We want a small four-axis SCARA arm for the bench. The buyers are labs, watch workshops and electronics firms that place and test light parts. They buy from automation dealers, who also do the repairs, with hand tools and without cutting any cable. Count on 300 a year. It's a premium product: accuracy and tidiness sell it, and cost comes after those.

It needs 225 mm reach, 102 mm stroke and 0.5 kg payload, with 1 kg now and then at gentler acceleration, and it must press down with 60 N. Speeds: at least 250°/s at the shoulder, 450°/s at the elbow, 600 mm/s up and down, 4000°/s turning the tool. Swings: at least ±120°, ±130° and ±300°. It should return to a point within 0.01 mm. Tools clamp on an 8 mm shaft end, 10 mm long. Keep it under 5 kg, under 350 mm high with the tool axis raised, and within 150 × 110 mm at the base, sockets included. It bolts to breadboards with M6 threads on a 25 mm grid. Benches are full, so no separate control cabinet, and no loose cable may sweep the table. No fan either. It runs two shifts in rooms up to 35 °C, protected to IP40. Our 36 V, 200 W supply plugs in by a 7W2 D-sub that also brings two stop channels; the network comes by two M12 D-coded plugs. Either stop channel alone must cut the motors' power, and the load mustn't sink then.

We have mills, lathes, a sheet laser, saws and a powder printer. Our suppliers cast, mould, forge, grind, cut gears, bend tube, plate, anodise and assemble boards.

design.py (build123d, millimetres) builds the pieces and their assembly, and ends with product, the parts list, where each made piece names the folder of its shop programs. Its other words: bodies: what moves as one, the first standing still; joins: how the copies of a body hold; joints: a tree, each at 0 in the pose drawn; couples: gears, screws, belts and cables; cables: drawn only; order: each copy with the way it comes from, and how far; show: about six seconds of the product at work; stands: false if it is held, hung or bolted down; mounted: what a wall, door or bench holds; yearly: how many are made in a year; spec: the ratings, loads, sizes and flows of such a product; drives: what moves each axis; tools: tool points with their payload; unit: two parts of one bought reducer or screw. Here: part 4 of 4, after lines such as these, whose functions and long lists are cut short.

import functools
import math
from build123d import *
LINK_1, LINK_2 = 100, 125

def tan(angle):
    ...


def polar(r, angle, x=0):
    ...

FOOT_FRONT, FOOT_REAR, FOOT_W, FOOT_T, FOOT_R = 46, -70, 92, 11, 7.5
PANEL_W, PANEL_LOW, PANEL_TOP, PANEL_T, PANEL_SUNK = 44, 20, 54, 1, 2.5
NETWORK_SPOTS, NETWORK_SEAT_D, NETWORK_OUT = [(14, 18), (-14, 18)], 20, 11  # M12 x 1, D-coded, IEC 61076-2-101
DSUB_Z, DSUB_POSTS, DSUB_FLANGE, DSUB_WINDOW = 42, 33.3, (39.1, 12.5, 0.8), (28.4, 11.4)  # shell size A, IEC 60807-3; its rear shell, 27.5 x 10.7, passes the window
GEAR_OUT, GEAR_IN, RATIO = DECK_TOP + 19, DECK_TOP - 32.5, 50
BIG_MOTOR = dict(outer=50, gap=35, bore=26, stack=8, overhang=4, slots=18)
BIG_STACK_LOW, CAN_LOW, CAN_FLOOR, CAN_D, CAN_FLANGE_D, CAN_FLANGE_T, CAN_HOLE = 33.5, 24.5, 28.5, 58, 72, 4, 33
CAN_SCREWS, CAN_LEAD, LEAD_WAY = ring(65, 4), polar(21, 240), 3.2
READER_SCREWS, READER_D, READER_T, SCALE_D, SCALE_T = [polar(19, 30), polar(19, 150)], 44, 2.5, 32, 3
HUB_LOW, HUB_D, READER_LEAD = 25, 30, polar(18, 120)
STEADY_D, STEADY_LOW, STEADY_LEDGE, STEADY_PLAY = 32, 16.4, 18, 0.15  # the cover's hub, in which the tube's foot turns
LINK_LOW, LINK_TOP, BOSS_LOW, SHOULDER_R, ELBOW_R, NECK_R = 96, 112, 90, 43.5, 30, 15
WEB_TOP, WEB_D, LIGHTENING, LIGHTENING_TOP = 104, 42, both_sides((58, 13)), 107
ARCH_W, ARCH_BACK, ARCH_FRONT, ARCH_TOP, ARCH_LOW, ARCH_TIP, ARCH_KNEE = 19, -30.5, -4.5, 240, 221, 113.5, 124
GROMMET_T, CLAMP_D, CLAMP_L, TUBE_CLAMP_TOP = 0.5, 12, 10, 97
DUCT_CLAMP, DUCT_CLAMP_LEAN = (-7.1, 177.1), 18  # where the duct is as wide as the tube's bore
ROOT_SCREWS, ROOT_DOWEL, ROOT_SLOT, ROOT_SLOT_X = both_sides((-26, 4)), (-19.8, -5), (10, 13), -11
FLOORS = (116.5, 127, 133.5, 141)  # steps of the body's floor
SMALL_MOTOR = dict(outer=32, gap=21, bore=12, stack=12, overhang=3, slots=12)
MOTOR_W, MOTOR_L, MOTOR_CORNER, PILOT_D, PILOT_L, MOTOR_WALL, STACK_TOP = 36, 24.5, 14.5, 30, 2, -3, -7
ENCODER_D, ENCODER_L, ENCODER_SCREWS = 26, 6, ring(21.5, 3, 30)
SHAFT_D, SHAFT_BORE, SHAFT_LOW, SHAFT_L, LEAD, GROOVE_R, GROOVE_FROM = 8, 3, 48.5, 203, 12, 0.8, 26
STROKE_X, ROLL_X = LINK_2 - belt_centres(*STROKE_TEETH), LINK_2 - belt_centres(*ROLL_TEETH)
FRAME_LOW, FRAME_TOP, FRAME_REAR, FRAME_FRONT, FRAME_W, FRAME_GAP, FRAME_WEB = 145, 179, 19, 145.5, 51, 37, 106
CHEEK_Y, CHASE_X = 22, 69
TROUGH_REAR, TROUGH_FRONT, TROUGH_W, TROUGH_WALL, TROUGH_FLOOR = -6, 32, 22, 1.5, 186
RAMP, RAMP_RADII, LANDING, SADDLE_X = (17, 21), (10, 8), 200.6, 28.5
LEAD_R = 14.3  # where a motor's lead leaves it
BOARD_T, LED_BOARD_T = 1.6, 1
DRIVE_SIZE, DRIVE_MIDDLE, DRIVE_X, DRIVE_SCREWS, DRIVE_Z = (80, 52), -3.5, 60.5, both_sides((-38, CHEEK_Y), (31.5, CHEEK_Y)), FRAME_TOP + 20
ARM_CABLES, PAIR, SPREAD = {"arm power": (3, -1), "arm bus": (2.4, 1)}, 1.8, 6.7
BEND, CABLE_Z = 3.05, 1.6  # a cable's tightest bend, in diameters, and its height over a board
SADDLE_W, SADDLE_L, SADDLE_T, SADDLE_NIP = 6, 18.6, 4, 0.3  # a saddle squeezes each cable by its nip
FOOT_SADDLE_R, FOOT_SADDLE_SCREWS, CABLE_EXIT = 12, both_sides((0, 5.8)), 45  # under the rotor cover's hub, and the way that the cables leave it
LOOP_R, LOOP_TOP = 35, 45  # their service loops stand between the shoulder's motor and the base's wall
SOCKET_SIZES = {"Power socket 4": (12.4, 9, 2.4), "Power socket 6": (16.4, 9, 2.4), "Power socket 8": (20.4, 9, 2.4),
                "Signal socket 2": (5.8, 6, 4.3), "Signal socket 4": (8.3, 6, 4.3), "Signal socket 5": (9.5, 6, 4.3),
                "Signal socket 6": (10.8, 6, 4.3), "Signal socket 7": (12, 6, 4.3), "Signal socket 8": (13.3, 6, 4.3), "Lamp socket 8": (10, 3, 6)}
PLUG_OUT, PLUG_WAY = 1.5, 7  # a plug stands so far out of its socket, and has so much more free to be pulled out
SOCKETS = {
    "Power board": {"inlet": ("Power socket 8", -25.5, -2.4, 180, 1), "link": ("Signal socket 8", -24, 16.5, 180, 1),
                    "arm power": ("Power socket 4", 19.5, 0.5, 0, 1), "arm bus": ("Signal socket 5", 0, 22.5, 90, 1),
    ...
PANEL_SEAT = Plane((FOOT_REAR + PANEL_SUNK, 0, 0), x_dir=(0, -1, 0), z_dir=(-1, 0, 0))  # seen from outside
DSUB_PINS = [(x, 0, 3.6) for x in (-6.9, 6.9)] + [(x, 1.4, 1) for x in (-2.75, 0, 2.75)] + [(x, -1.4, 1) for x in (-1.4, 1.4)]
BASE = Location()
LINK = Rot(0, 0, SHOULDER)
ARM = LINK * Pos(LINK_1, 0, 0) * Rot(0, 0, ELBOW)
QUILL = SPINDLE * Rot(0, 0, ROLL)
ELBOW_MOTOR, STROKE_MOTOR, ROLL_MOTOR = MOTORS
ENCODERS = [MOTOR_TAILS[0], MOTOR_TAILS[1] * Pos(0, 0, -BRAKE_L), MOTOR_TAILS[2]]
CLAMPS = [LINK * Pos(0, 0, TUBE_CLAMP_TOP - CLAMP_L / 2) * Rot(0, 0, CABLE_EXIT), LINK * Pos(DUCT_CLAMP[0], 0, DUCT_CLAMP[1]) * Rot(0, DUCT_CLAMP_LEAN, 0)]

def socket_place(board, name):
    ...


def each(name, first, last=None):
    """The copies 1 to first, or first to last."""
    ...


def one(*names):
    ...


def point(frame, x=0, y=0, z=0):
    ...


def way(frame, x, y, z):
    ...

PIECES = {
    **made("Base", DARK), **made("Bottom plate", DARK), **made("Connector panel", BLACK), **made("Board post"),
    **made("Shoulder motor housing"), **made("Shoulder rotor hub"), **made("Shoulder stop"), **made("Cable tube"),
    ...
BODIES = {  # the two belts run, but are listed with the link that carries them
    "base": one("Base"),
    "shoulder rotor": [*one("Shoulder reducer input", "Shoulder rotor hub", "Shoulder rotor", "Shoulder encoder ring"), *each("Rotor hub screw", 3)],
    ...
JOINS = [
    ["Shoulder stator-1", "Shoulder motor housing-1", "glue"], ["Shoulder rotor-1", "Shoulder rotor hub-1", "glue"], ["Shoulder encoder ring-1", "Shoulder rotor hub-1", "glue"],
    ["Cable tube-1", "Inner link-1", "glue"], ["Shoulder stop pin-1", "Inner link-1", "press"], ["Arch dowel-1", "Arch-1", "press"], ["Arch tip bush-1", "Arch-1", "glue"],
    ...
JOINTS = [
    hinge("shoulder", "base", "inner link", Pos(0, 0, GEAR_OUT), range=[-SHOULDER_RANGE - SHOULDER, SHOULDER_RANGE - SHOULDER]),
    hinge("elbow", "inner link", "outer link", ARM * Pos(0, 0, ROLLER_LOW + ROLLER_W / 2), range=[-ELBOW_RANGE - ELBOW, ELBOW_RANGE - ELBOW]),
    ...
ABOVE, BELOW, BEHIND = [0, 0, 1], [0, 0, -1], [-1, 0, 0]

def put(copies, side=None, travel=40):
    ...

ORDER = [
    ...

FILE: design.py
    {"group": "spindle", "steps": [
        put("Spindle frame-1"), put(one("Screw spline shaft", "Screw nut", "Screw nut outer ring"), ABOVE, 150), put(each("Nut flange screw", 4), ABOVE),
        put(one("Spline nut", "Spline nut outer ring"), BELOW, 125), put(each("Nut flange screw", 5, 8), BELOW),
        put("Screw pulley-1", ABOVE, 80), put(each("Nut pulley screw", 4), ABOVE), put("Spline pulley-1", BELOW, 100), put(each("Nut pulley screw", 5, 8), BELOW),
        put("@Stroke drive", ABOVE, 70), put("Stroke belt-1", ABOVE, 80), put(each("Tension screw", 2), ABOVE), put(each("Motor plate screw", 4), ABOVE),
        put("@Roll drive", BELOW, 70), put("Roll belt-1", BELOW, 100), put(each("Tension screw", 3, 4), BELOW), put(each("Motor plate screw", 5, 8), BELOW),
        put("Brake bracket-1", BELOW), put(each("Brake bracket screw", 2), BELOW), put(["Brake body-2", "Brake disc-2"], BELOW), put(each("Brake screw", 4, 6), BELOW)]},
    {"group": "shell", "steps": [put("Upper shell-1"), put(one("Tip liner", "Exit washer"), ABOVE), put(one("Tip ring", "Stroke buffer"), ABOVE), put(each("Tip ring screw", 2), ABOVE)]},
    {"group": "guard", "steps": [put("Belt guard-1"), put("Saddle insert-1", ABOVE, 10)]},
    {"group": "outer link", "steps": [
        put("Outer link body-1"), put(each("Frame dowel", 2), ABOVE), put(["Stroke buffer-2", *each("Elbow buffer", 2)], BELOW), put("Striker washer-1", BELOW),
        put("@elbow reducer", BELOW), put(each("Elbow housing screw", 4), BELOW),
        put("@elbow motor", ABOVE, 50), put(each("Motor screw", 2), ABOVE, 50), put("@spindle", ABOVE, 150), put(each("Frame screw", 4), ABOVE, 70),
        put(each("Access plug", 6), BELOW), put("@guard", ABOVE), put(each("Belt guard screw", 2), ABOVE),
        put(each("Drive board standoff", 4), ABOVE), put("@Drive board", ABOVE), put(each("Drive board screw", 4), ABOVE),
        # the leads are plugged from both sides, under the board; a draw cord is laid from the elbow's axis along the trough to the top opening
        put("@shell", ABOVE, 100), put(each("Shell screw", 4), BELOW, 70),
        put("Stop collar-1", BELOW), put("Stop collar-2", ABOVE), put(each("Collar screw", 2), way(QUILL, 0, 1, 0), 20)]},
    {"group": "inner link", "steps": [
        put("Inner link-1"), put(one("Shoulder stop pin", "Cable tube"), BELOW), put("Stop post-1", ABOVE), put("Stop post buffer-1", ABOVE)]},
    {"group": "arch", "steps": [
        put("Arch-1"), put(one("Arch tip bush", "Arch dowel"), BELOW, 20), put("Shoulder disc-1", BELOW), put(each("Arch root screw", 2), BELOW), put("Root grommet-1", BELOW, 20),
        # still open at its side, the arch is threaded onto the arm cables: their plugs, 10.4 wide, pass the root's slot and the tip's bush one after the other
        put("Tip grommet-1", BELOW, 20)]},
    {"group": "top panel", "steps": [put("Top panel-1"), put(each("Bridge pad", 2, 4), BELOW, 10)]},
    put("Base-1"), put("@shoulder reducer", ABOVE, 90), put(each("Shoulder reducer screw", 6), ABOVE),
    put("Shoulder stop-1", ABOVE), put(each("Shoulder stop screw", 2), ABOVE), put("Shoulder buffer-1", ABOVE),
    put("@shoulder motor", BELOW, 80), put(each("Shoulder motor screw", 4), BELOW, 80), put("Rotor cover-1", BELOW), put(each("Rotor cover screw", 3), BELOW),
    # the tube's bond cures with its foot in the rotor cover
    put("@inner link", ABOVE, 90), put(each("Shoulder output screw", 8), ABOVE),
    put("@outer link", ABOVE, 80), put(each("Elbow output screw", 4), BELOW), put("Elbow cap-1", BELOW), put(each("Elbow cap screw", 3), BELOW),
    # the bare arm cables come first: their lower plugs go down the tube, and they are clamped at both its ends while the well is open
    put("Cable clamp-1", ABOVE), put("Foot saddle-1", BELOW), put(each("Foot saddle screw", 2), BELOW),
    # as the arch comes down, the cord draws their upper plugs through the shell's liner and the trough to the top opening
    put("@arch", ABOVE), {"put": each("Disc screw", 5), "path": [[0, 0, 20], point(LINK, 30), point(LINK, y=80)]},
    put("Cable clamp-2", way(LINK, 0, 1, 0)), put("Arch cover-1", way(LINK, 0, 1, 0)), put(each("Arch cover screw", 5), way(LINK, 0, 1, 0)),
    # through the top opening the cables are plugged, and then their saddle goes on behind the plugs
    put("Elbow saddle-1", ABOVE, 20), put("Elbow saddle screw-1", ABOVE, 20),
    put("@top panel", ABOVE), put(each("Top panel screw", 4), ABOVE, 20),
    *(put([f"Network socket shell-{k}", f"Network socket insert-{k}"], BEHIND) for k in (1, 2)),
    put("@LED board", BEHIND), put("Connector panel-1", BEHIND), put(one("Power inlet shell", "Power inlet insert", "Power inlet pins"), BEHIND), put(each("Jack post", 2), BEHIND),
    {"group": "controller", "steps": [
        put("Bottom plate-1"), put(each("Board post", 2), ABOVE), put(each("Board post screw", 2), BELOW), put(each("Power board screw", 4), BELOW),
        put([*each("Power board spacer", 4), *one("Thermal pad", "Bridge pad")], ABOVE), put("@Power board", ABOVE, 50), put(each("Power board nut", 4), ABOVE),
        put("@Controller board", ABOVE, 50), put(each("Controller board screw", 4), BEHIND)]},
    put("@controller", BELOW, 60), put(each("Bottom plate screw", 4), BELOW),
]


def run(body, frame, *corners):
    """Corners of a cable on one body; a fourth number is the radius of a wider bend."""
    return [(body, (frame * Pos(*corner[:3])).position, corner[3:]) for corner in corners]


def plug(board, name, *ahead, aside=0):
    """Corners at given distances in front of a socket, and then its mouth."""
    kind = SOCKETS[board][name][0]
    _, depth, height = SOCKET_SIZES[kind]
    corners = [(0, 0, z) for z in (*ahead, height)] if "Lamp" in kind else [(x, aside, max(height / 2, CABLE_Z)) for x in (*ahead, depth / 2 + PLUG_OUT)]
    return run("outer link" if board == "Drive board" else "base", socket_place(board, name), *corners)


def bends(d, corners):
    """Straight runs, joined by bends of three diameters' radius: body, point and heading at the ends of each."""
    stops = [(*corners[0][:2], corners[1][1] - corners[0][1])]
    for (_, a, _), (body, b, radius), (_, c, _) in zip(corners, corners[1:], corners[2:]):
        into, out = (b - a).normalized(), (c - b).normalized()
        reach = max((BEND * d, *radius)) * tan(into.get_angle(out) / 2)
        stops += [(body, b - into * reach, into), (body, b + out * reach, out)]
    return stops + [(*corners[-1][:2], corners[-1][1] - corners[-2][1])]


def cable(d, colour, corners):
    stops = bends(d, corners)
    stops = [stop for stop, following in zip(stops, stops[1:]) if (following[1] - stop[1]).length > 0.5] + stops[-1:]
    return {"d": d, "finish": f"{colour} rubber", "through": [[body, point(Pos(at)), way(BASE, *heading)] for body, at, heading in stops]}


def arm_cable(name, colour):
    """Single FEP wires of 0.05 mm strands, loose in a slippery PTFE sleeve; they only twist, and lie still wherever else.

    The shoulder twists them over the 80 mm from the foot saddle to the clamp in the tube, and the elbow over the 200 mm from the clamp in the arch
    to the elbow saddle: neither shears a strand by 0.1%. Between plug and foot saddle a loop lets the bottom plate down by 60 mm.
    """
    (d, side), (_, x, socket_y, mouth, _) = ARM_CABLES[name], SOCKETS["Power board"][name]
    y, held = side * PAIR, (d - SADDLE_NIP) / 2
    start = plug("Power board", name, LOOP_R - math.hypot(x, socket_y))[::-1]
    loop = run("base", BASE, (*tuple(start[-1][1])[:2], LOOP_TOP))
    loop += run("base", Rot(0, 0, CABLE_EXIT), (LOOP_R, y, LOOP_TOP), (LOOP_R, y, STEADY_LOW - held), (0, y, STEADY_LOW - held))
    tube = run("inner link", CLAMPS[0], (0, y, -CLAMP_L), (0, y, WEB_TOP - 0.3 - CLAMPS[0].position.Z))
    knee = DUCT_CLAMP[1] - (DUCT_CLAMP[0] - ROOT_SLOT_X) / tan(DUCT_CLAMP_LEAN)
    arch = run("inner link", LINK, (ROOT_SLOT_X, y, LINK_TOP - 3.4), (ROOT_SLOT_X, y, knee, 40)) + run("inner link", CLAMPS[1], (0, y, 16, 40))
    arch += run("inner link", LINK, (20, y, ARCH_LOW + 7, 36), (LINK_1, y, ARCH_LOW + 7.5))
    end = DRIVE_X + SOCKETS["Drive board"][name][1] - SOCKET_SIZES[SOCKETS["Drive board"][name][0]][1] / 2 - PLUG_OUT
    trough = run("outer link", ARM, (-1.7, y, TROUGH_FLOOR + d / 2), (RAMP[0] - 1.7, y, TROUGH_FLOOR + d / 2),
                 (RAMP[1] - 1.7, side * SPREAD, LANDING + held), (end, side * SPREAD, LANDING + held))
    return cable(d, colour, start + loop + tube + arch + trough)


def encoder_lead(x, z, angle, *ahead):
    """It leaves the side of the encoder on the axis at x, toward the angle; further corners lie at the radii given."""
    return run("outer link", ARM, *((*polar(r, angle, x), z) for r in (ENCODER_D / 2, *ahead)))


MOTOR_LEAD = (LEAD_R, 0, STACK_TOP - SMALL_MOTOR["stack"] - SMALL_MOTOR["overhang"])
RISER_Y, UNDER_BOARD, UNDER_MOTOR = 24.2, DRIVE_Z - 2, FRAME_LOW - 5.5  # the leads rise along the link's sides
ELBOW_LEAD_Z, STROKE_LEAD_Z, ROLL_LEAD_Z = ((encoder * Pos(0, 0, 1 - ENCODER_L)).position.Z for encoder in ENCODERS)
PIN_ENDS, NETWORK_ENDS = PANEL_SEAT.origin.X - LED_BOARD_T - PANEL_T + 9, FOOT_REAR + 10


def riser(name, *corners, aside=0):
    """A lead's way in the outer link, and its last bend from the link's side into its socket."""
    return run("outer link", ARM, *corners) + plug("Drive board", name, RISER_Y - abs(SOCKETS["Drive board"][name][2]), aside=aside)


# The outer link's leads have 10 mm in hand, to be plugged with the board in place before the shell goes on; the belt guard parts them from the stroke belt.
# The short leads in the base have 60 mm in hand, so that the bottom plate can be lowered and unplugged; the rotor cover parts them from the rotor.
CABLES = [  # the short leads are drawn on their shortest way
    *(cable(2.4, colour, run("base", BASE, (PIN_ENDS, y, DSUB_Z), (PIN_ENDS + 8, y, DSUB_Z)) + plug("Power board", "inlet", 27, aside=-0.6 * y))
      for colour, (y, *_) in zip(("black", "red"), DSUB_PINS)),
    cable(2, "yellow", run("base", BASE, (PIN_ENDS, 0, DSUB_Z)) + plug("Controller board", "safety", 11)),
    *(cable(2, "green", run("base", BASE, (NETWORK_ENDS, *spot)) + plug("Controller board", name, 11.5)) for name, spot in zip(("network in", "network out"), NETWORK_SPOTS)),
    cable(1.6, "white", plug("LED board", "lamps", 13)[::-1] + plug("Controller board", "lamps", 13.9)),
    cable(2, "grey", plug("Controller board", "link")[::-1] + plug("Power board", "link", 12.85, aside=1.5)),
    cable(2.4, "orange", run("base", BASE, (*CAN_LEAD, BIG_STACK_LOW - BIG_MOTOR["overhang"])) + plug("Power board", "shoulder motor", 14)),
    cable(2, "grey", run("base", BASE, (*READER_LEAD, CAN_LOW - READER_T)) + plug("Power board", "shoulder encoder", 11.1)),
    arm_cable("arm power", "orange"), arm_cable("arm bus", "purple"),
    cable(2.2, "orange", run("outer link", ELBOW_MOTOR, MOTOR_LEAD) + riser("elbow motor", (0, LEAD_R, 192), (23, LEAD_R, 192), (33, RISER_Y, UNDER_BOARD))),
    cable(2, "grey", encoder_lead(0, ELBOW_LEAD_Z, -30, 27) + riser("elbow encoder", (33, -RISER_Y, UNDER_BOARD))),
    cable(2.2, "orange", run("outer link", STROKE_MOTOR, MOTOR_LEAD)
          + riser("stroke motor", (STROKE_X, LEAD_R, UNDER_MOTOR), (CHASE_X - 2.5, RISER_Y, UNDER_MOTOR), aside=4.5)),
    cable(2, "grey", encoder_lead(STROKE_X, STROKE_LEAD_Z, -80, 20)
          + riser("stroke encoder", (CHASE_X - 9, -RISER_Y, STROKE_LEAD_Z), (CHASE_X - 2.5, -RISER_Y, FRAME_LOW - 2), (CHASE_X - 2.5, -RISER_Y, FRAME_TOP + 6))),
    cable(1.6, "blue", encoder_lead(STROKE_X, UNDER_MOTOR, -40, 20) + riser("stroke brake", (CHASE_X, -RISER_Y, UNDER_MOTOR), (CHASE_X, -RISER_Y, FRAME_TOP + 6))),
    cable(1.6, "blue", encoder_lead(ROLL_X, FLOORS[0] + 5, -150, 17)
          + riser("roll brake", (CHASE_X + 2.2, -RISER_Y, FLOORS[0] + 5), (CHASE_X + 2.2, -RISER_Y, FRAME_TOP + 6))),
    cable(2.2, "orange", run("outer link", ROLL_MOTOR, MOTOR_LEAD) + riser("roll motor", (ROLL_X, LEAD_R, FRAME_TOP - 1), (ROLL_X - 4, RISER_Y, FRAME_TOP + 8))),
    cable(2, "grey", encoder_lead(ROLL_X, ROLL_LEAD_Z, -120, 19) + riser("roll encoder", (ROLL_X - 4, -RISER_Y, FRAME_TOP + 8.5))),
]

product = {
    "name": "Desktop SCARA robot",
    "yearly": 300,
    "pieces": PIECES,
    "bodies": BODIES,
    "joins": JOINS,
    "joints": JOINTS,
    "couples": [
        {"follows": "shoulder rotor", "drive": "shoulder", "ratio": -RATIO, "between": ["Shoulder reducer input-1", "Shoulder reducer output-1"], "unit": True},
        {"follows": "elbow rotor", "drive": "elbow", "ratio": RATIO, "between": ["Elbow wave generator-1", "Elbow flexspline-1"], "unit": True},
        # the screw nut also turns with the roll, degree for degree, so that the shaft keeps its height; a couple has one driver
        {"follows": "screw nut", "drive": "stroke", "ratio": -360 / LEAD, "between": ["Screw nut-1", "Screw spline shaft-1"], "unit": True},
        {"follows": "stroke rotor", "drive": "screw nut", "between": ["Stroke motor pulley-1", "Screw pulley-1"], "belt": "Stroke belt-1"},
        {"follows": "roll rotor", "drive": "roll", "between": ["Roll motor pulley-1", "Spline pulley-1"], "belt": "Roll belt-1"},
    ],
    # Shoulder: the reducer's rating, and 5 A x 0.074 N m/A x 50 x 0.7. Elbow: the reducer's ratings.
    # Stroke: 0.1 N m x 1.5 on a 12 mm lead at 0.8. Roll: 0.1 N m x 3 at 0.9. The three small motors give 0.04 N m/A, and their peaks at 6 A.
    # Lifting and rolling at full speed together, the stroke motor turns at 6500 rpm and needs 27 V, and 31 V with its rated force, of the 36.
    # Without power, 1 kg on the shaft asks 0.012 N m of the stroke brake and 0.006 of the roll brake, which keeps it from spiralling down.
    "drives": [
        {"joint": "shoulder", "by": ["Shoulder stator-1", "Shoulder rotor-1"], "rated": 5.4, "peak": 12.5, "speed": 300, "brake": False},
        {"joint": "elbow", "by": ["Motor stator-1", "Motor rotor-1"], "rated": 3.5, "peak": 8.3, "speed": 500, "brake": False},
        {"joint": "stroke", "by": ["Motor stator-2", "Motor rotor-2"], "rated": 60, "peak": 150, "speed": 700, "brake": True, "with": "roll"},
        {"joint": "roll", "by": ["Motor stator-3", "Motor rotor-3"], "rated": 0.27, "peak": 0.65, "speed": 5000, "brake": True},
    ],
    "tools": [{"on": "Screw spline shaft-1", "at": point(QUILL, z=SHAFT_LOW), "payload_kg": 0.5}],
    # Supply, from the external unit, whose safety relay takes the stop button, the guard and the enabling switch: 36 V, 5.6 A mean, on the D-sub's two power pins
    #   -> inlet lead, with the robot's only 8-way power plug -> power board (10 A fuse, clamp diode). Its two stop channels come in on the D-sub's signal pins
    #   -> safety lead -> an opto-coupler each on the controller board -> the link lead's two outermost cores -> two switches each on the power board.
    #   One switch of each channel lies in the motor rail and one in the brakes' rail, so that either channel alone takes the 36 V off all four bridges, and off
    #   both brakes, which close whatever the motors or the processors do. No processor can close a switch; all four are read back and proved at each start.
    #   On a stop the processors, whose supply stays up, short the windings to brake shoulder and elbow; if the supply fails too, these may coast into their buffers.
    # Rails: motor rail 36 V, 10 A, with 430 uF of hybrid capacitors that bear 11 A of ripple, and a chopper that burns up to 160 W from 40 V on in a 35 W resistor;
    #   logic rail 36 V behind a 0.75 A fuse; from that the brakes' rail, 36 V 0.17 A, and on power board and drive board each
    #   12 V 1 A (gates), 5 V 0.6 A (encoders, controller) and 3.3 V.
    # Bridges: 8 A, limited at 8.8 A by the chip itself, two legs of each measured both ways. Power plugs bear 6.5 A a contact.
    # Shoulder: motor lead (5 A peak, and the thermistor's two wires) and encoder lead -> power board.
    # Controller: link lead (5 V, CAN, both stop channels), two network leads from the M12 sockets, lamp lead.
    # Arm power (motor rail, 2 x 2 contacts) and arm bus (logic rail, CAN, brakes' rail) run through the shoulder's hollow shaft, over the arch,
    #   down the elbow's axis and along the trough to the drive board.
    # Elbow, stroke, roll: each a motor lead (6 A peak, and the thermistor's two wires) and an encoder lead -> drive board.
    # Each brake lead -> the brakes' rail, and a switch of its own on the drive board, read back, with a Zener clamp that lets the brake close fast.
    # No fan: the windings' thermistors and the bridges' heat warning limit the duty; gap pads take the heat of bridges and chopper into bottom plate and top panel.
    "cables": CABLES,
    "order": ORDER,
    "show": [
        {"move": {"shoulder": -45, "elbow": -20, "stroke": 50}, "seconds": 1},
        {"move": {"stroke": -42}, "seconds": 0.6}, {"move": {"stroke": 50}, "seconds": 0.6},
        {"move": {"shoulder": 100, "elbow": 130, "roll": 360}, "seconds": 1.6},
        {"move": {"stroke": -42}, "seconds": 0.6}, {"move": {"stroke": 50}, "seconds": 0.6},
        {"move": {"shoulder": 0, "elbow": 0, "roll": 0, "stroke": 0}, "seconds": 1.2},
    ],
    "stands": False, "mounted": ["Base-1"],  # by the user's four M6 screws
    "spec": {"grams": 4300, "volts": 36, "watts": 200, "ip": 40,
             # the largest payload, and pressing with the stroke drive's rated force
             "loads": [{"on": "Screw spline shaft-1", "newtons": newtons, "way": side, "at": point(QUILL, z=SHAFT_LOW)} for newtons, side in ((10, BELOW), (60, ABOVE))]},
}
